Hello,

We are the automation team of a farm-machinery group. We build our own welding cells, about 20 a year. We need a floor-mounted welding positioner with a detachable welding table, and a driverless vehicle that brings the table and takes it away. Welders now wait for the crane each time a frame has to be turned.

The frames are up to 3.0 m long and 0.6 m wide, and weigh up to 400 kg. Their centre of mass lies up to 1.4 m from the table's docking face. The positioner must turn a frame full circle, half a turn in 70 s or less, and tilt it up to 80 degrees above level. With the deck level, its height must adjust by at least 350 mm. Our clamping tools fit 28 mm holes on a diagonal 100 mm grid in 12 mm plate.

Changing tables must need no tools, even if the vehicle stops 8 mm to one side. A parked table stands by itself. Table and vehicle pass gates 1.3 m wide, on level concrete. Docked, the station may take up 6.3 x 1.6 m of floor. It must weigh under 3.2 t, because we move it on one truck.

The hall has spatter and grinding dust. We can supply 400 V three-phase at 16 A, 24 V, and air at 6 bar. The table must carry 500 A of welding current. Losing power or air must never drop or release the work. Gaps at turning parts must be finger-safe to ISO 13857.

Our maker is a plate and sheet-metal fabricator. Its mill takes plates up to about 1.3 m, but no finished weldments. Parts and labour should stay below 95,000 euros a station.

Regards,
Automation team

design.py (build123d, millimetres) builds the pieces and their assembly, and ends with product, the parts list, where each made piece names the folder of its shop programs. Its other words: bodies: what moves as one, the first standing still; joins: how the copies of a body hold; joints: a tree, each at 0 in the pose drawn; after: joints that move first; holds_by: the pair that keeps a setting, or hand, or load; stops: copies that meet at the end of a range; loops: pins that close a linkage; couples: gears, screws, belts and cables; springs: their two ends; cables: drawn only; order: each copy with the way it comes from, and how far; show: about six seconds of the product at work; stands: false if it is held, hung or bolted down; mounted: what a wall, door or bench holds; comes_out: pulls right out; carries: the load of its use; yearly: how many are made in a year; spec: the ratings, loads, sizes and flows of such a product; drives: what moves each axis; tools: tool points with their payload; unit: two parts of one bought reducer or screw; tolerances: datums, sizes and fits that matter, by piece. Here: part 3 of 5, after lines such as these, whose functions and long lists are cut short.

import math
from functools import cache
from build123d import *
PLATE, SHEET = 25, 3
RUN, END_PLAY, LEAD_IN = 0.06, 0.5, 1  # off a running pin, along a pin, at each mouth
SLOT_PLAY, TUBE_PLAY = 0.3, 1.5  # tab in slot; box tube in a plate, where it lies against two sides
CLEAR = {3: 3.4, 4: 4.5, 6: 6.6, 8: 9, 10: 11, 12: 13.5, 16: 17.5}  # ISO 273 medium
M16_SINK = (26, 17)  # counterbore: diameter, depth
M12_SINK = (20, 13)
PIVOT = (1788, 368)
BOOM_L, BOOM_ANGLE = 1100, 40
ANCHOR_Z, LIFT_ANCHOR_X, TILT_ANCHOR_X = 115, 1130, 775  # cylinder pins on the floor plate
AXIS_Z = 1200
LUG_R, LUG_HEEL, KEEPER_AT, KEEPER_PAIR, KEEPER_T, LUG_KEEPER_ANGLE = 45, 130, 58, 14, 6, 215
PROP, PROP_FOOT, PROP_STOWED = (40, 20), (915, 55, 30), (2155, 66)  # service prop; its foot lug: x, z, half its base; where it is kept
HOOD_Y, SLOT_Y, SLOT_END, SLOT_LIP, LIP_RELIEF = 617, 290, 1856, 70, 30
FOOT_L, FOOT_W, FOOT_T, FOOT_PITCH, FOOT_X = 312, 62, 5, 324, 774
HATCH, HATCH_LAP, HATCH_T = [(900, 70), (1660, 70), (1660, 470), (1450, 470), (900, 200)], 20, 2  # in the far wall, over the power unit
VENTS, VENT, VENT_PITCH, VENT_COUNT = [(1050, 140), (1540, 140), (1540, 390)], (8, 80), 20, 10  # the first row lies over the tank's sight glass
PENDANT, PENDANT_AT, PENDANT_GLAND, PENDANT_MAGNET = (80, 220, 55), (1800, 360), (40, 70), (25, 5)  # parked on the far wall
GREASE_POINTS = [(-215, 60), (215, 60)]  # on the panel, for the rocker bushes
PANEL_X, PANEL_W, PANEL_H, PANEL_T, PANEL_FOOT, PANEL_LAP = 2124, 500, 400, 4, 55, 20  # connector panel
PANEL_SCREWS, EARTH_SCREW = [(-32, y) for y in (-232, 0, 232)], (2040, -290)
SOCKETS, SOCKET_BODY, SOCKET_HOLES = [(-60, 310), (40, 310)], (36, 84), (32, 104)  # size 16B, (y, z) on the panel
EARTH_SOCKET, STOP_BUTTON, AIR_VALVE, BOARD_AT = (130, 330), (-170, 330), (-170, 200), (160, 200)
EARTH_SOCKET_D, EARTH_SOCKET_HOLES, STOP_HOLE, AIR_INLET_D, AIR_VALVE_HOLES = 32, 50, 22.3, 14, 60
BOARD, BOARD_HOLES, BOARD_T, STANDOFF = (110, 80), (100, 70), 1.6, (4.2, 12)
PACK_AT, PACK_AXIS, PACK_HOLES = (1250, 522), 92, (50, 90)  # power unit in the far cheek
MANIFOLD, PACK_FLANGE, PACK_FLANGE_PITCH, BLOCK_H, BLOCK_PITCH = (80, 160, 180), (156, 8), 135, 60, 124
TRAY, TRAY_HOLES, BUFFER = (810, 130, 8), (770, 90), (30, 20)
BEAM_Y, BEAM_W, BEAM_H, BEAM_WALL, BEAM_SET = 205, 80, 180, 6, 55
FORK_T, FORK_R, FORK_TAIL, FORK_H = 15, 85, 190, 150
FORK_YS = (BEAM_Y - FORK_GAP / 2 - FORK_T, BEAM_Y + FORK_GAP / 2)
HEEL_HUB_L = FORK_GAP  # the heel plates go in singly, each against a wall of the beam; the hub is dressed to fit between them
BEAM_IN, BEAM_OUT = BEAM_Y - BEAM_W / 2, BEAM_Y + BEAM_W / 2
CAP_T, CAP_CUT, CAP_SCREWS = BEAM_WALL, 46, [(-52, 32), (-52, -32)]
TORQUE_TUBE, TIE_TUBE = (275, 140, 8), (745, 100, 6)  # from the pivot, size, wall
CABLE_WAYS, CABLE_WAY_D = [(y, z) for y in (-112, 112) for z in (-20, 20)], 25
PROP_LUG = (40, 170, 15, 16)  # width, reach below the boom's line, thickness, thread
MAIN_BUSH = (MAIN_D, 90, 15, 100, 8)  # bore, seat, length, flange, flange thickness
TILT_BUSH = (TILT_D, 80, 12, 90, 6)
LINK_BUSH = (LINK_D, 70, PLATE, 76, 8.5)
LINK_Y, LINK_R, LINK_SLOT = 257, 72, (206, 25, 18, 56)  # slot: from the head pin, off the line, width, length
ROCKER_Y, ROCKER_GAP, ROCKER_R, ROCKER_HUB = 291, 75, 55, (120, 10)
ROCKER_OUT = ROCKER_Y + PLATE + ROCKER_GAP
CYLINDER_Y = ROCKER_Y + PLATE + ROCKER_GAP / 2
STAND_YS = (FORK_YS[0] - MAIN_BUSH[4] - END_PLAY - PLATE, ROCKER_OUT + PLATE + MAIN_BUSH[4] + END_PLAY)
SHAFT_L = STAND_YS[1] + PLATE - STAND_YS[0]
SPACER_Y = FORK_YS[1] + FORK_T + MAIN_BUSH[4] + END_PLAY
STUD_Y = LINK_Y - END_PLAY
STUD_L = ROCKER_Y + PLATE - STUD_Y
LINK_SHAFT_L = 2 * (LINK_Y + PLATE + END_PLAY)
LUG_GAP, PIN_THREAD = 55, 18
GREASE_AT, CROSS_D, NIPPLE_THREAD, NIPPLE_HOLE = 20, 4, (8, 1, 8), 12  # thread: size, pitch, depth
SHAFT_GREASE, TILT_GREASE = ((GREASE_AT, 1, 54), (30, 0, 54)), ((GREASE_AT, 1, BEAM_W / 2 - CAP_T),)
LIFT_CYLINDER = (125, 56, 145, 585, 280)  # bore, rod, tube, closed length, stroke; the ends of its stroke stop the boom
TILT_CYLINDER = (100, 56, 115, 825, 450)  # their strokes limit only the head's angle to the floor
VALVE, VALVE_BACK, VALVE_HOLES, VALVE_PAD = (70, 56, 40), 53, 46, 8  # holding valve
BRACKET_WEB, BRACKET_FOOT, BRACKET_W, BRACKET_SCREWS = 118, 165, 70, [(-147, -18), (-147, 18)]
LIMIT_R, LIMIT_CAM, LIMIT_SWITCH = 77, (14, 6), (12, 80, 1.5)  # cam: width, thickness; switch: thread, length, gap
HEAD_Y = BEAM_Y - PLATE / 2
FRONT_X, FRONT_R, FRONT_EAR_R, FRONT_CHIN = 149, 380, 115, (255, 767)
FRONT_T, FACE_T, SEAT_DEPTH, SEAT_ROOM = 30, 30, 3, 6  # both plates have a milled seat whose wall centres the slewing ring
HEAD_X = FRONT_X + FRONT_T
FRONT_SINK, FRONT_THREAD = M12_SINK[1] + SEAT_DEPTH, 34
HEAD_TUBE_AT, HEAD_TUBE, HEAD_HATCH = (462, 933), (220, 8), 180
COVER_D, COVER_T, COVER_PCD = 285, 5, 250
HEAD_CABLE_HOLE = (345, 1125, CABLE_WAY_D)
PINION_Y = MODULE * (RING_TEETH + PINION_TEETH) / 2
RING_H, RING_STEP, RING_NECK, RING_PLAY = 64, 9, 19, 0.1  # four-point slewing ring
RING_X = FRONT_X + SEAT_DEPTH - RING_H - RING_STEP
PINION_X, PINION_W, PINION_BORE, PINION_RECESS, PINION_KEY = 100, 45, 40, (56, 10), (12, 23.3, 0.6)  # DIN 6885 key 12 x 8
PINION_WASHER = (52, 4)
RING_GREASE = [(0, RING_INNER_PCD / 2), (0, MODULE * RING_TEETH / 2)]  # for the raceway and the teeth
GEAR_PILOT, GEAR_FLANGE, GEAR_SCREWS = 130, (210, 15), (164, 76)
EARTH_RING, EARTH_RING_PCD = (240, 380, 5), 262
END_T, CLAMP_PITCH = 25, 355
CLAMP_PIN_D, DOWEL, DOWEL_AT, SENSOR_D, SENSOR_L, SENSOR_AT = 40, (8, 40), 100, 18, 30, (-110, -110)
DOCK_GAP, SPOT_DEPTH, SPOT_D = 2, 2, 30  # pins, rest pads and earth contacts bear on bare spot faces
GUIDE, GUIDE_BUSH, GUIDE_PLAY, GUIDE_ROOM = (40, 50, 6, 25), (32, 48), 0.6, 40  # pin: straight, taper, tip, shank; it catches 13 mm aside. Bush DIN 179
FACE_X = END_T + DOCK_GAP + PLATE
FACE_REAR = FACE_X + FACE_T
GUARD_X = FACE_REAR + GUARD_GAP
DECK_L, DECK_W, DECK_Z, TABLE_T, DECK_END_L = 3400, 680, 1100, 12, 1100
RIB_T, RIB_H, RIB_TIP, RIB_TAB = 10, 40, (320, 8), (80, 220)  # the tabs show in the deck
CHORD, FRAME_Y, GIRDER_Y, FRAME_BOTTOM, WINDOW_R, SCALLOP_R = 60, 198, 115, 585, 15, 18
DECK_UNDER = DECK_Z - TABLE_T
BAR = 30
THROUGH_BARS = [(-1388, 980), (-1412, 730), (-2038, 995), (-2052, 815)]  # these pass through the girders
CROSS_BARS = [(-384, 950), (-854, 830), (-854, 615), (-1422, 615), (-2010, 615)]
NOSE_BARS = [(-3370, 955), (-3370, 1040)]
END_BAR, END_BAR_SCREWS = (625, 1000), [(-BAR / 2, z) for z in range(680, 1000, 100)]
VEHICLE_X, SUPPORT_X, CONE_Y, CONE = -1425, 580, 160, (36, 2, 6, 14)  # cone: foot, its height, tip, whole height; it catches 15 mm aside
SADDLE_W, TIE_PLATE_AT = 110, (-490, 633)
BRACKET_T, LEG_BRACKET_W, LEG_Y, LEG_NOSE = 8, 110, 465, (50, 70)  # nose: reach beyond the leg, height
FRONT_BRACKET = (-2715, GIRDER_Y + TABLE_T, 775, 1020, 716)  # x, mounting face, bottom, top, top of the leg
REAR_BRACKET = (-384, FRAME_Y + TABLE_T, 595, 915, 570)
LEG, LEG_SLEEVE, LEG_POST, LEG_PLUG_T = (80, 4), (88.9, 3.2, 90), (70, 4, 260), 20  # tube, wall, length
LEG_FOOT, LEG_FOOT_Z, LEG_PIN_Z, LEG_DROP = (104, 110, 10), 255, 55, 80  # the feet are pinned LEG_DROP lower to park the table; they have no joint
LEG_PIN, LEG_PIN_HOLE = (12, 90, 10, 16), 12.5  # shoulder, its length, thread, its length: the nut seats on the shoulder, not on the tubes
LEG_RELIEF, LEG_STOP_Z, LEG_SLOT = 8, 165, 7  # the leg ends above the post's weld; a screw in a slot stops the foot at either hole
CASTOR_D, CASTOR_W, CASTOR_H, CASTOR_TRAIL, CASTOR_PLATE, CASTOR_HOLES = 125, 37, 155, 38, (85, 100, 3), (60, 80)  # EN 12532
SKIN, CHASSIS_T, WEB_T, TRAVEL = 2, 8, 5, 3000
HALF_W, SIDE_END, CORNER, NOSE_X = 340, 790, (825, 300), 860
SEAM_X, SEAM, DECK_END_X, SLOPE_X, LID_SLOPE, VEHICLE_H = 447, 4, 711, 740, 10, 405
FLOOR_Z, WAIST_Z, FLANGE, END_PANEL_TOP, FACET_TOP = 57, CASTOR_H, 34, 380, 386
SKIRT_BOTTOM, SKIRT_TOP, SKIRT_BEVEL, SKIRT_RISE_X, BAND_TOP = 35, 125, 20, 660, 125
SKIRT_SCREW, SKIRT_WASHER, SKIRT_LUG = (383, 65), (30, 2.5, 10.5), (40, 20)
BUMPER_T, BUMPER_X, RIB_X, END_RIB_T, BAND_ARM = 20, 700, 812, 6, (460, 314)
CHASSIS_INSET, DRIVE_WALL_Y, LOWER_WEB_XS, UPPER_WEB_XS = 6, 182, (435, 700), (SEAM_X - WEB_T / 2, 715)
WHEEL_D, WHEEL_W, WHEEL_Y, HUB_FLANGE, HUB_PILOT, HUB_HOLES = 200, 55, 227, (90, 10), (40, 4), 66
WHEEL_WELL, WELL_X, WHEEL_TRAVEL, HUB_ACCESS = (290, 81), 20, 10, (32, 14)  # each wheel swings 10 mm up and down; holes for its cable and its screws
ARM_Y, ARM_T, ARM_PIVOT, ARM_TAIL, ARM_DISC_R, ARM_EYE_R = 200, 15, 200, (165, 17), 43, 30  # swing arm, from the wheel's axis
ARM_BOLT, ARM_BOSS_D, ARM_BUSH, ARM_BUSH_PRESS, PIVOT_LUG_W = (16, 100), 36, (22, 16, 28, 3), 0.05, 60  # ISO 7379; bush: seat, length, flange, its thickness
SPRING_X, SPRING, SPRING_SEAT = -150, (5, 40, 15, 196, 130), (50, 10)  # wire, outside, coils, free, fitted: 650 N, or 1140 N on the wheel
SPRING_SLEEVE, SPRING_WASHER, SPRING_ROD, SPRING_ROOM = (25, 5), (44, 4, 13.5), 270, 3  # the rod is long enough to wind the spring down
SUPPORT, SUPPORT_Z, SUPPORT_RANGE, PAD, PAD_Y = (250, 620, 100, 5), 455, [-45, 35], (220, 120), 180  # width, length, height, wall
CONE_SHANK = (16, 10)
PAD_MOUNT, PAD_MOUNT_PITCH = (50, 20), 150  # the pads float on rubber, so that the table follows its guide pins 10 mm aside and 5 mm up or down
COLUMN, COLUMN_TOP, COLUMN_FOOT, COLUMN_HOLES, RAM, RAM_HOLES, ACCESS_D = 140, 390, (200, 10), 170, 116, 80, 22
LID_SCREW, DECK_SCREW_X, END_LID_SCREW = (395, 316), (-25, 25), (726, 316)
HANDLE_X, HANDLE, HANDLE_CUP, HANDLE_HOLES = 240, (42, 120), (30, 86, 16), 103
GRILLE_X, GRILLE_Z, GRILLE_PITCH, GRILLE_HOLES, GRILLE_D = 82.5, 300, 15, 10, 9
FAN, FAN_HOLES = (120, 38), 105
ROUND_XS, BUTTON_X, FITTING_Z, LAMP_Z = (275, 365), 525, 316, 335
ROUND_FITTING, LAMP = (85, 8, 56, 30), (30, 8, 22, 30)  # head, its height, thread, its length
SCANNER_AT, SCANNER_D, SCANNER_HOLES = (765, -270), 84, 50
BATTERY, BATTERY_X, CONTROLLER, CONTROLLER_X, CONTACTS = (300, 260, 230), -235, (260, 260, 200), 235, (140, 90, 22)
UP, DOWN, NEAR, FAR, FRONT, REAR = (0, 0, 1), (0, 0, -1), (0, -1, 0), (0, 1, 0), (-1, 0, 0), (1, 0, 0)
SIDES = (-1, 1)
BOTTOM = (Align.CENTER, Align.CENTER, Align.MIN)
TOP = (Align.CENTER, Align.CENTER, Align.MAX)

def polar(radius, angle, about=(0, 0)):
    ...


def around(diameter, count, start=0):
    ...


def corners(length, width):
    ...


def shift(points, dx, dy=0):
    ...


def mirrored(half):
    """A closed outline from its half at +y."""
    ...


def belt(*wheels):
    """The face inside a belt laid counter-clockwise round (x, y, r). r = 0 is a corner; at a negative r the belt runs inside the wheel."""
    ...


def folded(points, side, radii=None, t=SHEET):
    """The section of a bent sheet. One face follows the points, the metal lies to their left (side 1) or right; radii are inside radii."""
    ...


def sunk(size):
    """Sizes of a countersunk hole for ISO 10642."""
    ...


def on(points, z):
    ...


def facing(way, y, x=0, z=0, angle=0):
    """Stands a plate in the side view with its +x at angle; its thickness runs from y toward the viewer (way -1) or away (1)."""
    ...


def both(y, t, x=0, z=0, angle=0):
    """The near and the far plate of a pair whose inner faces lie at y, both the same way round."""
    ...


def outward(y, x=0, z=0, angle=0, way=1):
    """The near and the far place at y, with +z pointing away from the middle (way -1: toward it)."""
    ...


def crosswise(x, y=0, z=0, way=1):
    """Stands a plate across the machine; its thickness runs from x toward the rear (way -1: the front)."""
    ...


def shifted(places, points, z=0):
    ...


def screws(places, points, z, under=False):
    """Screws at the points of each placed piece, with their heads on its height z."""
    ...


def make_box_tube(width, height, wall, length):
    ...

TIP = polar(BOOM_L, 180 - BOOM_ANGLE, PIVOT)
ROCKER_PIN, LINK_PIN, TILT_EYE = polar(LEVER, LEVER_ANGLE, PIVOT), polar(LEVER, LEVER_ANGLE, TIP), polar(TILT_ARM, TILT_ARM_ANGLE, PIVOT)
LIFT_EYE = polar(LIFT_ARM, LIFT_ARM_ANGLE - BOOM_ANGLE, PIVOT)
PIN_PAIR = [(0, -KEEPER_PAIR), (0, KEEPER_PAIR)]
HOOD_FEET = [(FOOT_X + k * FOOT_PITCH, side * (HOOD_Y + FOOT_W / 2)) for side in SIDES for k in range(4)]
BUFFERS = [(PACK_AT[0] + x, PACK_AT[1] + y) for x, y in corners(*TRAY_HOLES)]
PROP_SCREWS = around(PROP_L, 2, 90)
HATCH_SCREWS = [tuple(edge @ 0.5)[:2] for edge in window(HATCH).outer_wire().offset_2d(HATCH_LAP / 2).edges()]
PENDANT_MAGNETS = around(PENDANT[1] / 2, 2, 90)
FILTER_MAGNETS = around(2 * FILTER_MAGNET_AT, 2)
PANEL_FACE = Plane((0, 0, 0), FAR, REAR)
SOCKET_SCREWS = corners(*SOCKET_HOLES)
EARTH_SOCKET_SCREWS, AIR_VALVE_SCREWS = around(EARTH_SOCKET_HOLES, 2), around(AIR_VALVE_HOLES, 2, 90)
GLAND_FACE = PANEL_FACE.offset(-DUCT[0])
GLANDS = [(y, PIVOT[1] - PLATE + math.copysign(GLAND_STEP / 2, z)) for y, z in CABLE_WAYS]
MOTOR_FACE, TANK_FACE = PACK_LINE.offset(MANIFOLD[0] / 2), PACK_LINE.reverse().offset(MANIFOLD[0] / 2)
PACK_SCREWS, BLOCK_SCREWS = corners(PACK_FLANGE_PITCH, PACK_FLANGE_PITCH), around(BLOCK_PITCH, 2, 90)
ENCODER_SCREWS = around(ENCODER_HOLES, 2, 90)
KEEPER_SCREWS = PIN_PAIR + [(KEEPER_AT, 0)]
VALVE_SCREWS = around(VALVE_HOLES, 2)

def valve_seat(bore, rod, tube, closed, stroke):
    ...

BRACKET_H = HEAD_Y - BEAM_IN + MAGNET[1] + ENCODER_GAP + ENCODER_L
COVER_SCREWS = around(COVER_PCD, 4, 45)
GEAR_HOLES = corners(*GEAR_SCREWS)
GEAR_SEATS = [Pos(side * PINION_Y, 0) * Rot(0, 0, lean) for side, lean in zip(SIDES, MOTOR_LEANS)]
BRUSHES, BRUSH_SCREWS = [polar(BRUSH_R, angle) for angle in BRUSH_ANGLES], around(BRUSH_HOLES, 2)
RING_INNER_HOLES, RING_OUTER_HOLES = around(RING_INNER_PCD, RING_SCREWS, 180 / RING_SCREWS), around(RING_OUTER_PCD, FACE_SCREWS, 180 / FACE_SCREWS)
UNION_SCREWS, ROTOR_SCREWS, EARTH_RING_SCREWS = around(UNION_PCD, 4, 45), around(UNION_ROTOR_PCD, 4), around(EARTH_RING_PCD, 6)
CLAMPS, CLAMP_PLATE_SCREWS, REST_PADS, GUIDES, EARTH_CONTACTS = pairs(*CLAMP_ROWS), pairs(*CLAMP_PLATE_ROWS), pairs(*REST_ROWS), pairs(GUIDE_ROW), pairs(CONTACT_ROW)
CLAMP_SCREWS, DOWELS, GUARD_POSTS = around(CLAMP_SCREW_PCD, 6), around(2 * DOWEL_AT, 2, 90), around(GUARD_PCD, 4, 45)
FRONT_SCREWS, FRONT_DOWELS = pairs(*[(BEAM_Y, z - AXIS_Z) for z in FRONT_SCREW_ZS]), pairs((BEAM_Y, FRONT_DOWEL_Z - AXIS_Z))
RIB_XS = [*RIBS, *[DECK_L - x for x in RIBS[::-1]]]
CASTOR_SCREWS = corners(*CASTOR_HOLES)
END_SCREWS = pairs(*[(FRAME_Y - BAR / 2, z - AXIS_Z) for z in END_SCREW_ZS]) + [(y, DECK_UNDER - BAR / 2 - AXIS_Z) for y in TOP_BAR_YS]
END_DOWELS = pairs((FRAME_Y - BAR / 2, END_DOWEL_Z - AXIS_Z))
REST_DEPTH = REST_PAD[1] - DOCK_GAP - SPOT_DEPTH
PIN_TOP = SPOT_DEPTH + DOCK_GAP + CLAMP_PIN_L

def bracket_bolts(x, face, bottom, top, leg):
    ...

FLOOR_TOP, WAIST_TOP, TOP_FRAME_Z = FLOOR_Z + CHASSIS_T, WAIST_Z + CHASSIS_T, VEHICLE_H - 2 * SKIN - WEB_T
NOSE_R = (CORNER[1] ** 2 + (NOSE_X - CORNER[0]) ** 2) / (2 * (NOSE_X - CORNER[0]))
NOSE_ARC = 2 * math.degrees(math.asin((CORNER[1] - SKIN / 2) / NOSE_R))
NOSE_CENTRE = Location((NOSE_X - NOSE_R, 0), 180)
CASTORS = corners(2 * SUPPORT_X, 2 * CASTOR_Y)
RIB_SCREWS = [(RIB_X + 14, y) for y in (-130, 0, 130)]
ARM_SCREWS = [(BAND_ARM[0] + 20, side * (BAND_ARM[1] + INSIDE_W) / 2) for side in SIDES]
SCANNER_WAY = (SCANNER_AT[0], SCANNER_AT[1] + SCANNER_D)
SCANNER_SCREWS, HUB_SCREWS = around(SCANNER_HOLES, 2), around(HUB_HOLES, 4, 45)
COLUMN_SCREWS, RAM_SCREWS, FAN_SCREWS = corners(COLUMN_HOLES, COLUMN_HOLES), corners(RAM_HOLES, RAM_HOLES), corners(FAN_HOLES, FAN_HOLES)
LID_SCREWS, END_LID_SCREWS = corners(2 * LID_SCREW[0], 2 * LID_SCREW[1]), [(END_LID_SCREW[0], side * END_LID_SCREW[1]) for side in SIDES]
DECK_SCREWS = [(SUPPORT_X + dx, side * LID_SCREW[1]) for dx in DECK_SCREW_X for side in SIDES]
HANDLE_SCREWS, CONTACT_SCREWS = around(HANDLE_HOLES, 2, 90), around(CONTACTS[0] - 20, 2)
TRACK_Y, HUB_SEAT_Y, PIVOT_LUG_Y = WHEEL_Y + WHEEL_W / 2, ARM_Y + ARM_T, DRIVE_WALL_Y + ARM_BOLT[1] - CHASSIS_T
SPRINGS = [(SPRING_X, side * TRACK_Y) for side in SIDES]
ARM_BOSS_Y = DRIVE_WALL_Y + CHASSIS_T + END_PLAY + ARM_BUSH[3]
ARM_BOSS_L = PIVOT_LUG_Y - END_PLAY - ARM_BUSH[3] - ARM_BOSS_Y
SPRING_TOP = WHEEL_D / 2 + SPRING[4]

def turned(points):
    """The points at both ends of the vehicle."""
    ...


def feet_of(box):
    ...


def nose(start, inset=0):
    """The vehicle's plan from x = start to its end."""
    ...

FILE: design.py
@cache
def make_swing_arm():
    """Its origin is the wheel's axis. Its crown stops at the waist plate, and its tail on the chassis floor."""
    crown = (0, WAIST_Z - WHEEL_TRAVEL - WHEEL_D / 2 - ARM_DISC_R, ARM_DISC_R)
    with BuildPart() as arm:
        with BuildSketch():
            add(belt(crown, (ARM_PIVOT, 0, ARM_EYE_R)))
            add(belt((-ARM_TAIL[0], 0, ARM_TAIL[1]), (0, 0, ARM_TAIL[1])))
        extrude(amount=ARM_T)
        Hole((HUB_PILOT[0] + SLOT_PLAY) / 2)
        with Locations(*HUB_SCREWS):
            Hole(CLEAR[8] / 2)
        with Locations((ARM_PIVOT, 0)):
            Hole((ARM_BOSS_D + SLOT_PLAY) / 2)
    return arm.part


@cache
def make_arm_bush():
    seat, length, flange, flange_t = ARM_BUSH
    with BuildPart() as bush:
        Cylinder(flange / 2, flange_t, align=BOTTOM)
        Cylinder((seat + ARM_BUSH_PRESS) / 2, length, align=TOP)
        chamfer(bush.edges().sort_by(Axis.Z)[0], LEAD_IN / 2)
        Hole((ARM_BOLT[0] + RUN) / 2)
    return bush.part


@cache
def make_spring_seat():
    """Its origin is under the spring; its straight end is welded to the arm."""
    width, t = SPRING_SEAT
    with BuildPart() as seat:
        extrude(belt((-width / 2, HUB_SEAT_Y - TRACK_Y, 0), (width / 2, HUB_SEAT_Y - TRACK_Y, 0), (0, 0, width / 2)), t)
        Hole((SPRING_SLEEVE[0] + SPRING_ROOM) / 2)
    return seat.part


@cache
def make_wheel_spring():
    wire, outside, _, _, fitted = SPRING
    with BuildPart() as spring:
        Cylinder(outside / 2, fitted, align=BOTTOM)
        Hole(outside / 2 - wire)
    return spring.part


@cache
def make_threaded_rod(d, length):
    with BuildPart() as rod:
        Cylinder(d / 2, length, align=TOP)
    return rod.part


@cache
def make_web(width, height, windows):
    with BuildPart() as web:
        with BuildSketch():
            Rectangle(width, height)
            with GridLocations(width / windows, 0, windows, 1):
                RectangleRounded(width / windows - 70, height - 56, 15, mode=Mode.SUBTRACT)
        extrude(amount=WEB_T)
    return web.part


@cache
def make_skirt_lug():
    with BuildPart() as lug:
        Box(SKIRT_LUG[0], SKIRT_LUG[0], SKIRT_LUG[1], align=BOTTOM)
        Hole(10 / 2)
    return lug.part


SIDE_FACE = Plane((0, HALF_W, 0), FRONT, FAR)
FACET = Plane(((SIDE_END + CORNER[0]) / 2, (HALF_W + CORNER[1]) / 2, 0), (SIDE_END - CORNER[0], HALF_W - CORNER[1], 0), (HALF_W - CORNER[1], CORNER[0] - SIDE_END, 0))
SIDE_TOP, SIDE_BOTTOM = VEHICLE_H - SKIN, WAIST_Z - SKIN - SLOT_PLAY
SIDE_PLAN = [(SEAM_X + SEAM / 2, HALF_W), (SIDE_END, HALF_W), CORNER]


def side_channel():
    """The flanges lie over the top frame and hook under the waist plate."""
    return Plane.YZ * folded([(HALF_W - FLANGE, SIDE_BOTTOM), (HALF_W, SIDE_BOTTOM), (HALF_W, SIDE_TOP), (HALF_W - FLANGE, SIDE_TOP)], 1, t=SKIN)


@cache
def make_side_panel(fitted):
    """At +y. The fitted one carries the fans, the sounder and the charging socket; air comes in through the other."""
    grille = [(side * GRILLE_X + at.position.X, GRILLE_Z + at.position.Y) for side in SIDES for at in GridLocations(GRILLE_PITCH, GRILLE_PITCH, GRILLE_HOLES, GRILLE_HOLES)]
    fan_screws = [(side * GRILLE_X + x, GRILLE_Z + z) for side in SIDES for x, z in FAN_SCREWS] * fitted
    with BuildPart() as panel:
        extrude(side_channel(), SEAM_X - SEAM / 2, both=True)
        with BuildSketch(SIDE_FACE):
            with Locations(*[p for p in grille if all(math.dist(p, q) > 1 for q in fan_screws)]):
                Circle(GRILLE_D / 2)
            if fitted:
                with Locations(*fan_screws):
                    Circle(CLEAR[4] / 2)
                with Locations(*[(x, FITTING_Z) for x in ROUND_XS]):
                    Circle((ROUND_FITTING[2] + SLOT_PLAY) / 2)
        extrude(amount=-SKIN, mode=Mode.SUBTRACT)
        with Locations(*on([p for p in LID_SCREWS if p[1] > 0], SIDE_TOP)):
            Hole(CLEAR[4] / 2, SKIN)
    return panel.part


@cache
def make_corner_panel(hand):
    top, bottom = SIDE_TOP - 2 * SKIN, SIDE_BOTTOM + 2 * SKIN
    with BuildPart() as panel:
        extrude(folded(SIDE_PLAN, -1, t=SKIN), top, dir=UP)
        with BuildSketch(Plane.XZ):
            Polygon((0, bottom), (NOSE_X, bottom), (NOSE_X, FACET_TOP), (SIDE_END - 5, FACET_TOP), (SLOPE_X, top), (0, top), align=None)
        extrude(amount=-HALF_W, mode=Mode.INTERSECT)
        extrude(Pos(SIDE_PLAN[0][0], 0, 0) * side_channel(), SLOPE_X - SIDE_PLAN[0][0], dir=REAR)
        with Locations(SIDE_FACE * Pos(-BUTTON_X, FITTING_Z), FACET * Pos(0, LAMP_Z)):
            Hole(STOP_HOLE / 2, SKIN)
        with Locations(*on([p for p in DECK_SCREWS + END_LID_SCREWS if p[1] > 0], SIDE_TOP)):
            Hole(CLEAR[4] / 2, SKIN)
        if hand < 0:
            mirror(about=Plane.XZ, mode=Mode.REPLACE)
    return panel.part


def skirt_section():
    return Plane.YZ * folded([(HALF_W, SKIRT_BOTTOM), (HALF_W, SKIRT_TOP - SKIRT_BEVEL), (HALF_W - SKIRT_BEVEL, SKIRT_TOP)], 1, t=SKIN)


@cache
def make_skirt():
    with BuildPart() as skirt:
        extrude(skirt_section(), SEAM_X - SEAM / 2, both=True)
        with Locations(SIDE_FACE), Locations(*[(side * SKIRT_SCREW[0], SKIRT_SCREW[1]) for side in SIDES]):
            Hole(CLEAR[10] / 2, SKIN)
    return skirt.part


@cache
def make_corner_skirt(hand):
    top, knee = SKIRT_TOP - SKIRT_BEVEL - 2 * SKIN * math.tan(math.radians(45 / 2)), SIDE_END - 5
    with BuildPart() as skirt:
        extrude(folded(SIDE_PLAN, -1, t=SKIN), top, dir=UP)
        extrude(Pos(SIDE_PLAN[0][0], 0, 0) * skirt_section(), knee - SKIRT_BEVEL - SIDE_PLAN[0][0], dir=REAR)
        with BuildSketch(Plane.XZ):
            Polygon((0, 0), (NOSE_X, 0), (NOSE_X, FLOOR_TOP), (knee, FLOOR_TOP), (SKIRT_RISE_X, SKIRT_BOTTOM), (0, SKIRT_BOTTOM), align=None)
        extrude(amount=-HALF_W, mode=Mode.SUBTRACT)
        if hand < 0:
            mirror(about=Plane.XZ, mode=Mode.REPLACE)
    return skirt.part


@cache
def make_nose_band(height):
    with BuildPart() as band:
        with BuildSketch(Plane.XZ.rotated((0, 0, -NOSE_ARC / 2))):
            with Locations((NOSE_R, 0)):
                Rectangle(SKIN, height, align=(Align.MAX, Align.MIN))
        revolve(axis=Axis.Z, revolution_arc=NOSE_ARC)
    return band.part


@cache
def make_end_rib():
    with BuildPart() as rib:
        with BuildSketch():
            add(nose(0, SKIN))
            with Locations((RIB_X, 0)):
                Rectangle(NOSE_X, 2 * CORNER[1] - 20, align=(Align.MIN, Align.CENTER), mode=Mode.INTERSECT)
        extrude(amount=END_RIB_T)
        with Locations(*RIB_SCREWS):
            Hole(CLEAR[6] / 2)
    return rib.part


@cache
def make_band_frame():
    with BuildPart() as frame:
        with BuildSketch():
            add(nose(BAND_ARM[0], SKIN))
            add(belt(*[(*p, 0) for p in mirrored([(0, BAND_ARM[1]), (RIB_X - 24, BAND_ARM[1]), (RIB_X, BAND_ARM[1] - 28)])]), mode=Mode.SUBTRACT)
        extrude(amount=END_RIB_T)
        with Locations(*RIB_SCREWS, *ARM_SCREWS):
            Hole(6 / 2)
    return frame.part


@cache
def make_band_cap():
    with BuildPart() as cap:
        with BuildSketch():
            with Locations(NOSE_CENTRE):
                Circle(NOSE_R - SKIN)
                Circle(NOSE_R - SKIRT_BEVEL, mode=Mode.SUBTRACT)
            Rectangle(NOSE_X, 2 * CORNER[1] - 20, align=(Align.MIN, Align.CENTER), mode=Mode.INTERSECT)
        extrude(amount=SKIN)
    return cap.part


@cache
def make_bumper():
    with BuildPart() as bumper:
        with BuildSketch():
            add(nose(BUMPER_X, SKIN + SLOT_PLAY))
            RectangleRounded(2 * (RIB_X - 20), 2 * (HALF_W - 50), 40, mode=Mode.SUBTRACT)
        extrude(amount=BUMPER_T)
        with Locations(*RIB_SCREWS):
            Hole(CLEAR[6] / 2)
    return bumper.part


LID_W = 2 * (HALF_W - 2 * SKIN)


@cache
def make_middle_lid():
    with BuildPart() as lid:
        with BuildSketch():
            RectangleRounded(2 * SEAM_X - SEAM, LID_W, 3)
            with Locations(*turned([(HANDLE_X, 0)])):
                SlotOverall(HANDLE_CUP[1] + 1, HANDLE_CUP[0] + 1, rotation=90, mode=Mode.SUBTRACT)
        extrude(amount=SKIN)
        with Locations(*LID_SCREWS):
            Hole(CLEAR[4] / 2)
        with Locations(*turned(shift(HANDLE_SCREWS, HANDLE_X))):
            Hole(CLEAR[4] / 2)
    return lid.part


@cache
def make_lift_deck():
    """One of the two halves round a lift column."""
    with BuildPart() as deck:
        with BuildSketch():
            with Locations((SEAM / 4, 0)):
                Rectangle(DECK_END_X - SUPPORT_X - SEAM / 2, LID_W, align=(Align.MIN, Align.CENTER))
            RectangleRounded(RAM + 6, RAM + 6, 12, mode=Mode.SUBTRACT)
        extrude(amount=SKIN)
        with Locations(*[(DECK_SCREW_X[1], side * LID_SCREW[1]) for side in SIDES]):
            Hole(CLEAR[4] / 2)
    return deck.part


@cache
def make_end_lid():
    """Its origin is on the underside of its flat strip."""
    lap, run = 10, 1 / math.cos(math.radians(LID_SLOPE))
    slope = Plane((SLOPE_X + SKIN, 0, 0)).rotated((0, LID_SLOPE, 0))
    with BuildPart() as lid:
        with BuildSketch(Plane.XZ):
            add(folded([(DECK_END_X + SEAM / 4, 0), (SLOPE_X + SKIN, 0), polar(lap, -LID_SLOPE, (SLOPE_X + SKIN, 0))], 1, t=SKIN))
        extrude(amount=LID_W / 2, both=True)
        with BuildSketch(slope):
            with Locations((run * (NOSE_X - SLOPE_X - SKIN) - NOSE_X, 0)):
                add(nose(0))
            with Locations((lap, 0)):
                Rectangle(NOSE_X, LID_W, align=(Align.MIN, Align.CENTER), mode=Mode.INTERSECT)
        extrude(amount=SKIN)
        with Locations(*END_LID_SCREWS):
            Hole(CLEAR[4] / 2)
    return lid.part


@cache
def make_support():
    width, length, height, wall = SUPPORT
    with BuildPart() as support:
        add(make_box_tube(width, height, wall, length))
        with Locations(*RAM_SCREWS):
            Hole(CLEAR[10] / 2)
            Cylinder(ACCESS_D / 2, height, align=BOTTOM, mode=Mode.SUBTRACT)
        with Locations(*on(corners(2 * PAD_Y, PAD_MOUNT_PITCH), height / 2)):
            Hole(10 / 2, wall)
    return support.part


PAD_T, PAD_SCREWS = FRAME_BOTTOM - SUPPORT_Z - SUPPORT[2] - PAD_MOUNT[1], around(PAD_MOUNT_PITCH, 2)


@cache
def make_pad():
    with BuildPart() as pad:
        with BuildSketch():
            RectangleRounded(*PAD, 10)
        extrude(amount=PAD_T)
        with Locations((0, CONE_Y - PAD_Y)):
            Hole(CONE_SHANK[0] / 2)
        with Locations(*on(PAD_SCREWS, PAD_T)):
            CounterSinkHole(**sunk(10))
    return pad.part


@cache
def make_cone():
    """Tip down."""
    foot, foot_h, tip, height = CONE
    with BuildPart() as cone:
        with BuildSketch(Plane.XZ):
            Polygon((0, 0), (tip / 2, 0), (foot / 2, height - foot_h), (foot / 2, height), (0, height), align=None)
        revolve(axis=Axis.Z)
        with Locations((0, 0, height)):
            Cylinder((CONE_SHANK[0] + 0.04) / 2, CONE_SHANK[1], align=BOTTOM)
        chamfer(cone.edges().sort_by(Axis.Z)[-1], LEAD_IN)
    return cone.part


RAM_TAIL, RAM_COLLAR = COLUMN_FOOT[1] + 5 - SUPPORT_RANGE[0], 20


@cache
def make_column():
    """Outer tube of a lifting column; motor, gear and screw lie inside the ram."""
    with BuildPart() as column:
        Box(COLUMN_FOOT[0], *COLUMN_FOOT, align=BOTTOM)
        Box(COLUMN, COLUMN, COLUMN_TOP - WAIST_TOP, align=BOTTOM)
        fillet(column.edges().filter_by(Axis.Z), 12)
        with BuildSketch(Plane.XY.offset(RAM_TAIL + SUPPORT_RANGE[0])):
            RectangleRounded(RAM + 10.2, RAM + 10.2, 10)
        extrude(amount=SUPPORT_RANGE[1] - SUPPORT_RANGE[0] + RAM_COLLAR, mode=Mode.SUBTRACT)
        with BuildSketch(Plane.XY.offset(RAM_TAIL)):
            RectangleRounded(RAM + 0.2, RAM + 0.2, 10)
        extrude(amount=COLUMN_TOP, mode=Mode.SUBTRACT)
        with Locations(*COLUMN_SCREWS):
            Hole(CLEAR[8] / 2)
    return column.part


@cache
def make_column_ram():
    top = SUPPORT_Z - WAIST_TOP
    with BuildPart() as ram:
        for size, height in ((RAM, top - RAM_TAIL), (RAM + 10, RAM_COLLAR)):
            with BuildSketch(Plane.XY.offset(RAM_TAIL)):
                RectangleRounded(size, size, 10)
            extrude(amount=height)
        with Locations(*on(RAM_SCREWS, top)):
            Hole(10 / 2, 20)
    return ram.part


HUB_WHEEL = WHEEL_Y - HUB_SEAT_Y  # the wheel's inner face, from the flange's seat


@cache
def make_hub_motor():
    with BuildPart() as hub:
        Cylinder(HUB_PILOT[0] / 2, HUB_PILOT[1], align=TOP)
        Cylinder(HUB_FLANGE[0] / 2, HUB_FLANGE[1], align=BOTTOM)
        Cylinder(25, HUB_WHEEL + WHEEL_W - 8, align=BOTTOM)
        with Locations((0, 0, HUB_WHEEL + 8)):
            Cylinder(70, WHEEL_W - 16, align=BOTTOM)
        with Locations(*HUB_SCREWS):
            Hole(8 / 2, HUB_FLANGE[1])
    return hub.part


@cache
def make_drive_wheel():
    with BuildPart() as wheel:
        with Locations((0, 0, HUB_WHEEL)):
            Cylinder(WHEEL_D / 2, WHEEL_W, align=BOTTOM)
            fillet(wheel.edges().filter_by(GeomType.CIRCLE), 6)
            Cylinder(25.05, 8, align=BOTTOM, mode=Mode.SUBTRACT)
        with Locations((0, 0, HUB_WHEEL + WHEEL_W / 2)):
            Cylinder(70.05, WHEEL_W - 15.8, mode=Mode.SUBTRACT)
    return wheel.part


@cache
def make_case(length, width, height):
    """A battery or a controller, with its mounting flange and its terminal housing."""
    with BuildPart() as case:
        Box(length, width + 60, 4, align=BOTTOM)
        Box(length, width, height, align=BOTTOM)
        fillet(case.edges().filter_by(Axis.Z), 8)
        with Locations((0, 0, height)):
            Box(60, width - 60, 20, align=BOTTOM)
        with Locations(*feet_of((length, width))):
            Hole(CLEAR[6] / 2)
    return case.part


@cache
def make_contacts():
    with BuildPart() as block:
        Box(*CONTACTS[:2], 10, align=BOTTOM)
        with Locations((0, -25, 0), (0, 25, 0)):
            Box(CONTACTS[0] - 20, 22, CONTACTS[2], align=BOTTOM)
        with Locations(*CONTACT_SCREWS):
            Hole(CLEAR[6] / 2)
    return block.part


@cache
def make_scanner():
    with BuildPart() as scanner:
        with BuildSketch(Plane.XZ):
            Polygon((0, 0), (SCANNER_D / 2, 0), (SCANNER_D / 2, 58), (32, 62), (38, 82), (38, 86), (0, 86), align=None)
        revolve(axis=Axis.Z)
        with Locations(*SCANNER_SCREWS):
            Hole(6 / 2, 12)
    return scanner.part


@cache
def make_fan():
    side, depth = FAN
    with BuildPart() as fan:
        with BuildSketch():
            RectangleRounded(side, side, 6)
            Circle(side / 2 - 2, mode=Mode.SUBTRACT)
            Circle(27)
        extrude(amount=-depth)
        with BuildSketch():
            with PolarLocations(side / 3, 5):
                Rectangle(side / 3 - 2, 16)
        extrude(amount=-depth / 4)
        with Locations(*FAN_SCREWS):
            Hole(4 / 2, 12)
    return fan.part


@cache
def make_fitting(head, height, thread, length):
    with BuildPart() as fitting:
        Cylinder(head / 2, height, align=BOTTOM)
        chamfer(fitting.edges().sort_by(Axis.Z)[-1], height / 2)
        Cylinder(thread / 2, length, align=TOP)
    return fitting.part


@cache
def make_handle():
    width, length, depth = HANDLE_CUP
    with BuildPart() as handle:
        for size, start, amount, mode in ((HANDLE, 0, 3, Mode.ADD), ((width, length), 0, -depth, Mode.ADD), ((width - 4, length - 4), 2 - depth, depth + 1, Mode.SUBTRACT)):
            with BuildSketch(Plane.XY.offset(start)):
                SlotOverall(size[1], size[0], rotation=90)
            extrude(amount=amount, mode=mode)
        with Locations(*on(HANDLE_SCREWS, 3)):
            CounterSinkHole(**sunk(4))
    return handle.part


# ---------------------------------------------------------------- where the copies stand
def slope(a, b):
    return math.degrees(math.atan2(b[1] - a[1], b[0] - a[0]))


def below(places, depth):
    return [at * Pos(0, 0, -depth) for at in places]


BOOM = Pos(PIVOT[0], 0, PIVOT[1]) * Rot(0, BOOM_ANGLE, 0)
LIFT_ANCHOR, TILT_ANCHOR = (LIFT_ANCHOR_X, ANCHOR_Z), (TILT_ANCHOR_X, ANCHOR_Z)
RAMS = [(0, LIFT_ANCHOR, LIFT_EYE), *[(side * CYLINDER_Y, TILT_ANCHOR, TILT_EYE) for side in SIDES]]
BARRELS, RODS = ([Pos(ram[k][0], ram[0], ram[k][1]) * Rot(0, -slope(*ram[1:]), 0) for ram in RAMS] for k in (1, 2))
VALVES = [at * Pos(*valve_seat(*cylinder)) for at, cylinder in zip(BARRELS, (LIFT_CYLINDER, TILT_CYLINDER, TILT_CYLINDER))]
ANCHOR_PIN_L, EYE_PIN_L = LUG_GAP + 2 * PLATE, ROCKER_GAP + 2 * PLATE
SHAFT_KEEPERS = outward(STAND_YS[1] + PLATE, *PIVOT, -90)

ANCHOR_KEEPERS = [facing(1, ANCHOR_PIN_L / 2, *LIFT_ANCHOR, LUG_KEEPER_ANGLE), *outward(CYLINDER_Y + ANCHOR_PIN_L / 2, *TILT_ANCHOR, LUG_KEEPER_ANGLE)]
EYE_KEEPERS = [facing(1, EYE_PIN_L / 2, *LIFT_EYE, slope(LIFT_EYE, PIVOT)), *outward(ROCKER_OUT + PLATE, *TILT_EYE, slope(TILT_EYE, PIVOT))]
KEEPERS = SHAFT_KEEPERS + ANCHOR_KEEPERS + EYE_KEEPERS
CAPS = outward(BEAM_OUT - CAP_T, *TIP, -BOOM_ANGLE) + outward(BEAM_IN + CAP_T, *TIP, -BOOM_ANGLE, way=-1)
LINK_WASHERS = outward(LINK_SHAFT_L / 2, *LINK_PIN) + outward(STUD_Y, *ROCKER_PIN, way=-1)
COVERS = outward(HEAD_Y + PLATE, *HEAD_TUBE_AT)
BRACKET = facing(1, -HEAD_Y, *TIP)
ENCODERS = [facing(-1, -EYE_PIN_L / 2, *PIVOT, -BOOM_ANGLE), BRACKET * Pos(0, 0, BRACKET_H) * Rot(180, 0, 0)]
PANEL = Pos(PANEL_X, 0, PLATE)
PANEL_OUT = PANEL * Location(PANEL_FACE)
GLAND_SEATS = screws([PANEL * Location(GLAND_FACE)], GLANDS, 0, under=True) + shifted([PANEL_OUT], [PENDANT_GLAND])
OUTER_WALLS, HATCH_SEAT = both(HOOD_Y - SHEET, SHEET), facing(-1, HOOD_Y + HATCH_T)
STOWED_PROP, PARKED_PENDANT = Pos(*PROP_STOWED, PLATE), facing(1, HOOD_Y, *PENDANT_AT)
FILTER_SEATS = [facing(1, HOOD_Y + HATCH_T, *vent) for vent in VENTS]
BOARD_SEAT = PANEL_OUT * Pos(*BOARD_AT, -STANDOFF[1]) * Rot(0, 180, 0)
TRAY_SEAT = Pos(*PACK_AT, PLATE + BUFFER[1])
PACK = TRAY_SEAT * Pos(0, 0, TRAY[2])
PACK_FACES = [PACK * Location(face) for face in (TANK_FACE, MOTOR_FACE)]
HEAD_BACK, HEAD_FRONT, GUARD = (crosswise(x, 0, AXIS_Z) for x in (HEAD_X, FRONT_X, GUARD_X + SHEET))
INNER_RING, OUTER_RING, FACE_BACK = (crosswise(x, 0, AXIS_Z) for x in (RING_X + RING_STEP, RING_X, FACE_REAR))
FACE, CLAMP_PLATE, CLAMP_SEAT = (crosswise(x, 0, AXIS_Z, -1) for x in (FACE_REAR, FACE_X, FACE_X - PLATE))
GEARBOXES = [HEAD_BACK * seat for seat in GEAR_SEATS]
PINIONS = [crosswise(PINION_X + PINION_W, side * PINION_Y, AXIS_Z, -1) * Rot(0, 0, 180) for side in SIDES]

LEG_BRACKETS = (FRONT_BRACKET, REAR_BRACKET)
FEET = [Pos(bracket[0], side * LEG_Y, LEG_FOOT_Z) * Rot(0, 0, side * 90) for bracket in LEG_BRACKETS for side in SIDES]
FOOT_TOPS = shifted(FEET, [(0, 0)], LEG_FOOT[2])
LEG_TOPS = [Pos(bracket[0], side * LEG_Y, bracket[4]) for bracket in LEG_BRACKETS for side in SIDES]
LEG_PINS = [at * Pos(0, 0, LEG_PIN_Z) * Rot(0, 90, 0) for at in FOOT_TOPS]
END_PLATE = crosswise(END_T, 0, AXIS_Z, -1)
PIN_SEATS = screws([END_PLATE], CLAMPS, SPOT_DEPTH, under=True)


def cheeks(x):
    """The four cheeks of a pair of leg brackets, the near ones first."""
    return [crosswise(x + end * (LEG_BRACKET_W - BRACKET_T) / 2 - side * BRACKET_T / 2, way=side) for side in SIDES for end in SIDES]


def side_screws(y, points):
    return [at for point in points for at in outward(y, *point)]


VEHICLE = Pos(VEHICLE_X, 0, 0)
ENDS = [VEHICLE * Rot(0, 0, angle) for angle in (180, 0)]  # the front, then the rear; of two sides, the near one first
VEHICLE_CASTORS = [VEHICLE * Pos(x, y, WAIST_Z) for x, y in CASTORS]
HUBS, SWING_ARMS = outward(HUB_SEAT_Y, VEHICLE_X, WHEEL_D / 2), both(ARM_Y, ARM_T, VEHICLE_X, WHEEL_D / 2)
ARM_AXIS = (VEHICLE_X + ARM_PIVOT, WHEEL_D / 2)
COLUMNS, SUPPORTS = (shifted(ENDS, [(SUPPORT_X, 0)], z) for z in (WAIST_TOP, SUPPORT_Z))
PADS = [at * Rot(0, 0, angle) * Pos(0, PAD_Y, SUPPORT[2]) for at in SUPPORTS for angle in (0, 180)]
SKIRT_FACES = [at * Location(SIDE_FACE) * Pos(side * SKIRT_SCREW[0], SKIRT_SCREW[1]) for at in ENDS for side in SIDES]
NEAR_FACE = ENDS[0] * Location(SIDE_FACE)
FANS = shifted([NEAR_FACE], [(side * GRILLE_X, GRILLE_Z) for side in SIDES], -SKIN)
ROUNDS = shifted([NEAR_FACE], [(x, FITTING_Z) for x in ROUND_XS])
BUTTONS = [at * Location(SIDE_FACE) * Pos(side * BUTTON_X, FITTING_Z) for at in ENDS for side in SIDES]
LAMPS = [at * Rot(180 * (hand < 0), 0, 0) * Location(FACET) * Pos(0, hand * LAMP_Z) for hand in (1, -1) for at in ENDS]
HANDLES = shifted(ENDS, [(HANDLE_X, 0)], VEHICLE_H)
SCANNERS = shifted(ENDS, [SCANNER_AT], FLOOR_TOP)
CASES = shifted([VEHICLE], [(BATTERY_X, 0), (CONTROLLER_X, 0)], FLOOR_TOP)
CONTACT_SEAT = VEHICLE * Pos(0, 0, FLOOR_Z) * Rot(180, 0, 0)
PLACES = {
    "Floor plate": [Pos()],
    "Inner stand": both(STAND_YS[0], PLATE, *PIVOT),
    "Outer stand": both(STAND_YS[1], PLATE, *PIVOT),
    "Lug": [Pos(0, y, 0) * at for y, anchor, _ in RAMS for at in both(LUG_GAP / 2, PLATE, *anchor)],
    "Prop foot": [facing(-1, PROP_LUG[2] / 2, *PROP_FOOT[:2])],
    "Service prop": [STOWED_PROP],
    "Prop screw": screws([STOWED_PROP], PROP_SCREWS, PROP[1]),
    "Hood top": [Pos()],
    "Outer wall": OUTER_WALLS[:1],
    "Hatch wall": OUTER_WALLS[1:],
    "Hatch": [HATCH_SEAT],
    "Hatch screw": screws([HATCH_SEAT], HATCH_SCREWS, 0, under=True),
    "Pendant": [PARKED_PENDANT],
    "Pendant magnet": shifted([PARKED_PENDANT], PENDANT_MAGNETS),
    "Spark filter": FILTER_SEATS,
    "Filter magnet": [at * Pos(x, y, 0) for x, y in FILTER_MAGNETS for at in FILTER_SEATS],
    "Inner wall": both(SLOT_Y, SHEET),
    "Rear wall": [Pos(0, 0, PLATE)],
    "Hood foot": shifted([Pos()], HOOD_FEET, PLATE),
    "Hood screw": screws([Pos()], HOOD_FEET, PLATE + FOOT_T),
    "Connector panel": [PANEL],
    "Panel screw": screws([PANEL], PANEL_SCREWS, PANEL_T),
    "Earth screw": screws([Pos()], [EARTH_SCREW], PLATE + 1),
    "Earth lug": shifted([Pos()], [EARTH_SCREW], PLATE),
    "Cable gland": GLAND_SEATS,
    "Gland nut": screws(GLAND_SEATS, [(0, 0)], -PANEL_T, under=True),
    "Socket": shifted([PANEL_OUT], SOCKETS),
    "Earth socket": shifted([PANEL_OUT], [EARTH_SOCKET]),
    "Socket screw": screws(shifted([PANEL_OUT], SOCKETS), SOCKET_SCREWS, 4) + screws(shifted([PANEL_OUT], [EARTH_SOCKET]), EARTH_SOCKET_SCREWS, 4),
    "Stop button": shifted([PANEL_OUT], [STOP_BUTTON]),
    "Stop contacts": shifted([PANEL_OUT], [STOP_BUTTON], -PANEL_T),
    "Air valve": shifted([PANEL_OUT], [AIR_VALVE], -PANEL_T),
    "Air valve screw": screws(shifted([PANEL_OUT], [AIR_VALVE]), AIR_VALVE_SCREWS, 0),
    "Standoff": screws(shifted([PANEL_OUT], [BOARD_AT]), corners(*BOARD_HOLES), 0, under=True),
    "Valve board": [BOARD_SEAT],
    "Board screw": screws([BOARD_SEAT], corners(*BOARD_HOLES), BOARD_T),
    "Rubber mount": shifted([Pos()], BUFFERS, PLATE),
    "Pump tray": [TRAY_SEAT],
    "Tray screw": screws([TRAY_SEAT], corners(*TRAY_HOLES), TRAY[2]),
    "Pump screw": screws([TRAY_SEAT], corners(*PACK_HOLES), 0, under=True),
    "Pump": [PACK],
    "Oil tank": PACK_FACES[:1],
    "Pump motor": PACK_FACES[1:],
    "Pack screw": screws(PACK_FACES[1:], PACK_SCREWS, PACK_FLANGE[1]),
    "Valve block": [PACK * Pos(0, 0, MANIFOLD[2])],
    "Block screw": screws([PACK], BLOCK_SCREWS, MANIFOLD[2] + BLOCK_H),
    "Lift barrel": BARRELS[:1],
    "Lift rod": RODS[:1],
    "Tilt barrel": BARRELS[1:],
    "Tilt rod": RODS[1:],
    "Holding valve": VALVES,
    "Valve screw": screws(VALVES, VALVE_SCREWS, VALVE[2]),
    "Main shaft": below(SHAFT_KEEPERS, SHAFT_L),
    "Shaft spacer": outward(SPACER_Y, *PIVOT),
    "Anchor pin": below(ANCHOR_KEEPERS, ANCHOR_PIN_L),
    "Eye pin": below(EYE_KEEPERS, EYE_PIN_L),
    "Link stud": below(LINK_WASHERS[2:], STUD_L),
    "Keeper": KEEPERS,
    "Keeper screw": screws(KEEPERS, KEEPER_SCREWS, KEEPER_T),
    "Grease nipple": screws(SHAFT_KEEPERS, [(SHAFT_GREASE[1][0], 0)], -SHAFT_L, under=True) + shifted(CAPS[:2] + LINK_WASHERS, [(GREASE_AT, 0)]) + shifted([HEAD_BACK], RING_GREASE),
    "Grease fitting": shifted(SHAFT_KEEPERS, [(GREASE_AT, 0)]),
    "Remote nipple": shifted([PANEL_OUT], GREASE_POINTS),
    "Beam": [BOOM * Pos(-BOOM_L / 2, side * BEAM_Y, 0) for side in SIDES],
    "Fork plate": [BOOM * at for y in FORK_YS for at in both(y, FORK_T, -BOOM_L)],
    "Heel plate": [BOOM * at for y in FORK_YS for at in both(y, FORK_T, angle=180)],
    "Heel hub": outward(BEAM_Y - HEEL_HUB_L / 2, *PIVOT),
    "Torque tube": [BOOM * Pos(-TORQUE_TUBE[0], 0, 0) * Rot(0, 0, 90)],
    "Tie tube": [BOOM * Pos(-TIE_TUBE[0], 0, 0) * Rot(0, 0, 90)],
    "Boom cable bush": [BOOM * crosswise(way * size / 2 - at, y, z, way) for at, size, _ in (TORQUE_TUBE, TIE_TUBE) for way in SIDES for y, z in CABLE_WAYS],
    "Lift lever": [BOOM * at for at in both(ROCKER_GAP / 2, PLATE)],
    "Prop lug": [BOOM * facing(-1, PROP_LUG[2] / 2, -TIE_TUBE[0])],
    "Boom bush": outward(FORK_YS[0] - MAIN_BUSH[4], *PIVOT) + outward(SPACER_Y - END_PLAY, *PIVOT, way=-1),
    "Tilt pin": below(CAPS[:2], BEAM_W - 2 * CAP_T),
    "Fork cap": CAPS,
    "Cap screw": screws(CAPS, CAP_SCREWS + PIN_PAIR, CAP_T),
    "Encoder": ENCODERS,
    "Encoder screw": screws(ENCODERS, ENCODER_SCREWS, 5),
    "Encoder magnet": [facing(1, -STAND_YS[0], *PIVOT), facing(1, -BEAM_IN, *TIP)],
    "Encoder bracket": [BRACKET],
    "Bracket screw": screws([BRACKET], BRACKET_SCREWS, KEEPER_T),
    "Limit cam": [CAPS[2] * Pos(0, 0, CAP_T)],
    "Limit switch": screws([BRACKET], [(-LIMIT_R, 0)], HEAD_Y - BEAM_IN + LIMIT_CAM[1] + LIMIT_SWITCH[2], under=True),
    "Rocker crank": both(ROCKER_Y, PLATE, *PIVOT),
    "Rocker arm": both(ROCKER_OUT, PLATE, *PIVOT),
    "Rocker hub": outward(ROCKER_Y + PLATE, *PIVOT),
    "Rocker bush": outward(ROCKER_Y - MAIN_BUSH[4], *PIVOT) + outward(ROCKER_OUT + PLATE + MAIN_BUSH[4], *PIVOT, way=-1),
    "Link": both(LINK_Y, PLATE, *LINK_PIN, -BOOM_ANGLE),
    "Link bush": outward(LINK_Y - LINK_BUSH[4], *LINK_PIN) + outward(LINK_Y + PLATE + LINK_BUSH[4], *ROCKER_PIN, way=-1),
    "Link shaft": below(LINK_WASHERS[:1], LINK_SHAFT_L),
    "Link sleeve": outward(HEAD_Y + PLATE, *LINK_PIN),
    "Link washer": LINK_WASHERS,
    "Washer screw": screws(LINK_WASHERS, PIN_PAIR, KEEPER_T),
    "Head side": both(HEAD_Y, PLATE, *TIP),
    "Head tube": [facing(1, -HEAD_Y, *HEAD_TUBE_AT)],
    "Head bush": outward(HEAD_Y - TILT_BUSH[4], *TIP) + outward(HEAD_Y + PLATE + TILT_BUSH[4], *TIP, way=-1),
    "Head cable bush": outward(HEAD_Y + PLATE, *HEAD_CABLE_HOLE[:2]),
    "Front plate": [HEAD_FRONT],
    "Front screw": screws([HEAD_FRONT], FRONT_SCREWS, FRONT_SINK, under=True),
    "Front dowel": shifted([HEAD_BACK], FRONT_DOWELS, -DOWEL[1] / 2),
    "Side cover": COVERS,
    "Cover screw": screws(COVERS, COVER_SCREWS, COVER_T),
    "Cover tab": both(HEAD_Y + PLATE, COVER_T, *HEAD_TUBE_AT),
    "Guard face": below([GUARD], SHEET),
    "Ring guard": [GUARD * Rot(0, 0, side * 90) for side in SIDES],
    "Pinion guard": [GUARD * Pos(side * PINION_Y, 0) * Rot(0, 0, 90 - side * 90) for side in SIDES],
    "Guard post": shifted([GUARD], GUARD_POSTS),
    "Guard screw": screws([HEAD_BACK], GUARD_POSTS, 0),
    "Gearbox": GEARBOXES,
    "Gearbox output": [HEAD_BACK * Pos(side * PINION_Y, 0) for side in SIDES],
    "Rotation motor": GEARBOXES,
    "Motor rotor": GEARBOXES,
    "Gearbox screw": screws(GEARBOXES, GEAR_HOLES, GEAR_FLANGE[1]),
    "Pinion": PINIONS,
    "Pinion washer": shifted(PINIONS, [(0, 0)], PINION_W - PINION_RECESS[1]),
    "Pinion screw": screws(PINIONS, [(0, 0)], PINION_W - PINION_RECESS[1] + PINION_WASHER[1]),
    "Inner ring": [INNER_RING],
    "Geared ring": [OUTER_RING],
    "Ring screw": screws([INNER_RING], RING_INNER_HOLES, M16_SINK[1], under=True),
    "Union stator": [HEAD_BACK],
    "Union rotor": [HEAD_BACK],
    "Union screw": screws([HEAD_BACK], UNION_SCREWS, 10),
    "Earth brush": shifted([HEAD_BACK], BRUSHES),
    "Brush screw": screws(shifted([HEAD_BACK], BRUSHES), BRUSH_SCREWS, 6),
    "Faceplate": [FACE],
    "Face screw": screws([FACE], RING_OUTER_HOLES, FACE_T - M16_SINK[1]),
    "Rotor screw": screws([FACE], ROTOR_SCREWS, FACE_T),
    "Earth ring": [FACE_BACK],
    "Earth ring screw": screws([FACE_BACK], EARTH_RING_SCREWS, EARTH_RING[2]),
    "Dowel": shifted([CLAMP_PLATE], DOWELS, -DOWEL[1] / 2),
    "Clamp plate": [CLAMP_PLATE],
    "Clamp plate screw": screws([CLAMP_PLATE], CLAMP_PLATE_SCREWS, PLATE - M16_SINK[1]),
    "Clamp": shifted([CLAMP_SEAT], CLAMPS),
    "Clamp screw": screws(shifted([CLAMP_SEAT], CLAMPS), CLAMP_SCREWS, -8.5),
    "Table sensor": shifted([CLAMP_SEAT], [SENSOR_AT]),
    "Earth contact": shifted([CLAMP_SEAT], EARTH_CONTACTS),
    "Guide bush": shifted([CLAMP_SEAT], GUIDES),
    "End plate": [END_PLATE],
    "Clamp pin": PIN_SEATS[:2],
    "Clamp pin screw": screws([END_PLATE], CLAMPS[:2], END_T),
    "Centring pin": PIN_SEATS[2:3],
    "Diamond pin": PIN_SEATS[3:4],
    "Pull pin": PIN_SEATS[4:],
    "Pull pin screw": screws(PIN_SEATS[2:], [(0, 0)], PIN_TOP - M12_SINK[1]),
    "Rest pad": screws([END_PLATE], REST_PADS, REST_DEPTH, under=True),
    "Guide pin": shifted([END_PLATE], GUIDES, SPOT_DEPTH - sum(GUIDE[:2])),
    "End screw": screws([END_PLATE], END_SCREWS, M12_SINK[1], under=True),
    "End dowel": shifted([END_PLATE], END_DOWELS, END_T - DOWEL[1] / 2),
    "Top bar": [facing(-1, 0, -BAR / 2, DECK_UNDER - BAR / 2)],
    "End bar": [facing(-1, side * (FRAME_Y - BAR / 2), -BAR / 2) for side in SIDES],
    "Side frame": both(FRAME_Y, TABLE_T),
    "Nose girder": both(GIRDER_Y, TABLE_T),
    "Cross bar": [facing(-1, 0, *at) for at in THROUGH_BARS + CROSS_BARS],
    "Nose bar": [facing(-1, 0, *at) for at in NOSE_BARS],
    "Frame screw": side_screws(GIRDER_Y + TABLE_T, NOSE_BARS) + side_screws(FRAME_Y + TABLE_T, THROUGH_BARS + CROSS_BARS + END_BAR_SCREWS),
    "Saddle": [Pos(VEHICLE_X + side * SUPPORT_X, 0, FRAME_BOTTOM) for side in SIDES] + [Pos(TIE_PLATE_AT[0], 0, TIE_PLATE_AT[1])],
    "Deck rib": [crosswise(-x - RIB_T / 2, 0, DECK_UNDER) for x in RIB_XS],
    "End deck": [Pos(0, 0, DECK_UNDER) * Rot(0, 0, 180), Pos(-DECK_L, 0, DECK_UNDER)],
    "Middle deck": [Pos(DECK_END_L - DECK_L, 0, DECK_UNDER)],
    "Front cheek": cheeks(FRONT_BRACKET[0]),
    "Rear cheek": cheeks(REAR_BRACKET[0]),
    "Front back plate": both(FRONT_BRACKET[1], BRACKET_T, FRONT_BRACKET[0]),
    "Rear back plate": both(REAR_BRACKET[1], BRACKET_T, REAR_BRACKET[0]),
    "Leg seat": LEG_TOPS,
    "Leg bracket screw": [at for bracket in LEG_BRACKETS for at in side_screws(bracket[1] + BRACKET_T, bracket_bolts(*bracket))],
    "Front leg": shifted(FOOT_TOPS[:2], [(0, 0)], LEG_RELIEF),
    "Rear leg": shifted(FOOT_TOPS[2:], [(0, 0)], LEG_RELIEF),
    "Leg plug": below(LEG_TOPS, LEG_PLUG_T),
    "Leg screw": shifted(LEG_TOPS, [(0, 0)], TABLE_T),
    "Leg foot": FEET,
    "Leg post": FOOT_TOPS,
    "Leg sleeve": FOOT_TOPS,
    "Leg pin": shifted(LEG_PINS, [(0, 0)], LEG_PIN[1] / 2),
    "Leg nut": screws(LEG_PINS, [(0, 0)], -LEG_PIN[1] / 2, under=True),
    "Leg stop screw": [at * Pos(-LEG[0] / 2, 0, LEG_STOP_Z) * Rot(0, -90, 0) for at in FOOT_TOPS],
    "Brake castor plate": FEET,
    "Brake castor fork": FEET,
    "Brake castor wheel": FEET,
    "Castor plate": VEHICLE_CASTORS,
    "Castor fork": VEHICLE_CASTORS,
    "Castor wheel": VEHICLE_CASTORS,
    "Castor screw": screws(FEET + VEHICLE_CASTORS, CASTOR_SCREWS, -CASTOR_PLATE[2], under=True),
    "Chassis floor": shifted([VEHICLE], [(0, 0)], FLOOR_Z),
    "Waist plate": shifted([VEHICLE], [(0, 0)], WAIST_Z),
    "Top frame": shifted([VEHICLE], [(0, 0)], TOP_FRAME_Z),
    "Drive wall": both(DRIVE_WALL_Y, CHASSIS_T, VEHICLE_X),
    "Pivot lug": both(PIVOT_LUG_Y, CHASSIS_T, *ARM_AXIS),
    "Lower web": [at * crosswise(x, 0, (FLOOR_TOP + WAIST_Z) / 2) for x in LOWER_WEB_XS for at in ENDS],
    "Upper web": [at * crosswise(x, 0, (WAIST_TOP + TOP_FRAME_Z) / 2) for x in UPPER_WEB_XS for at in ENDS],
    "Skirt lug": below(SKIRT_FACES, SKIN + SKIRT_LUG[1]),
    "Chassis cable bush": shifted([VEHICLE], [(0, 0)], FLOOR_TOP) + shifted(ENDS, [SCANNER_WAY], WAIST_TOP),
    "Hub motor": HUBS,
    "Drive wheel": HUBS,
    "Hub screw": screws(HUBS, HUB_SCREWS, -ARM_T, under=True),
    "Swing arm": SWING_ARMS,
    "Arm boss": outward(ARM_BOSS_Y, *ARM_AXIS),
    "Arm bush": outward(ARM_BOSS_Y, *ARM_AXIS, way=-1) + outward(ARM_BOSS_Y + ARM_BOSS_L, *ARM_AXIS),
    "Arm bolt": outward(DRIVE_WALL_Y + ARM_BOLT[1], *ARM_AXIS),
    "Arm nut": outward(DRIVE_WALL_Y, *ARM_AXIS, way=-1),
    "Spring seat": [at * Rot(0, 0, angle) for at, angle in zip(shifted([VEHICLE], SPRINGS, WHEEL_D / 2 - SPRING_SEAT[1]), (180, 0))],
    "Wheel spring": shifted([VEHICLE], SPRINGS, WHEEL_D / 2),
    "Spring sleeve": shifted([VEHICLE], SPRINGS, FLOOR_TOP),
    "Spring washer": shifted([VEHICLE], SPRINGS, SPRING_TOP),
    "Spring rod": shifted([VEHICLE], SPRINGS, FLOOR_Z - 18 + SPRING_ROD),
    "Spring nut": screws([VEHICLE], SPRINGS, FLOOR_Z, under=True) + screws([VEHICLE], SPRINGS, SPRING_TOP + SPRING_WASHER[1]),
    "Lift column": COLUMNS,
    "Column ram": COLUMNS,
    "Column screw": screws(COLUMNS, COLUMN_SCREWS, COLUMN_FOOT[1]),
    "Battery": CASES[:1],
    "Vehicle controller": CASES[1:],
    "Case screw": screws(CASES[:1], feet_of(BATTERY), 4) + screws(CASES[1:], feet_of(CONTROLLER), 4),
    "Charging contacts": [CONTACT_SEAT],
    "Contact screw": screws([CONTACT_SEAT], CONTACT_SCREWS, 10),
    "Scanner": SCANNERS,
    "Scanner screw": screws(SCANNERS, SCANNER_SCREWS, -CHASSIS_T, under=True),
    "Fan panel": ENDS[:1],
    "Inlet panel": ENDS[1:],
    "Left corner panel": ENDS,
    "Right corner panel": ENDS,
    "Fan": FANS,
    "Fan screw": screws(FANS, FAN_SCREWS, SKIN),
    "Sounder": ROUNDS[:1],
    "Charging socket": ROUNDS[1:],
    "Fitting nut": screws(ROUNDS, [(0, 0)], -SKIN, under=True),
    "Halt button": BUTTONS[:2],
    "Vehicle stop button": BUTTONS[2:],
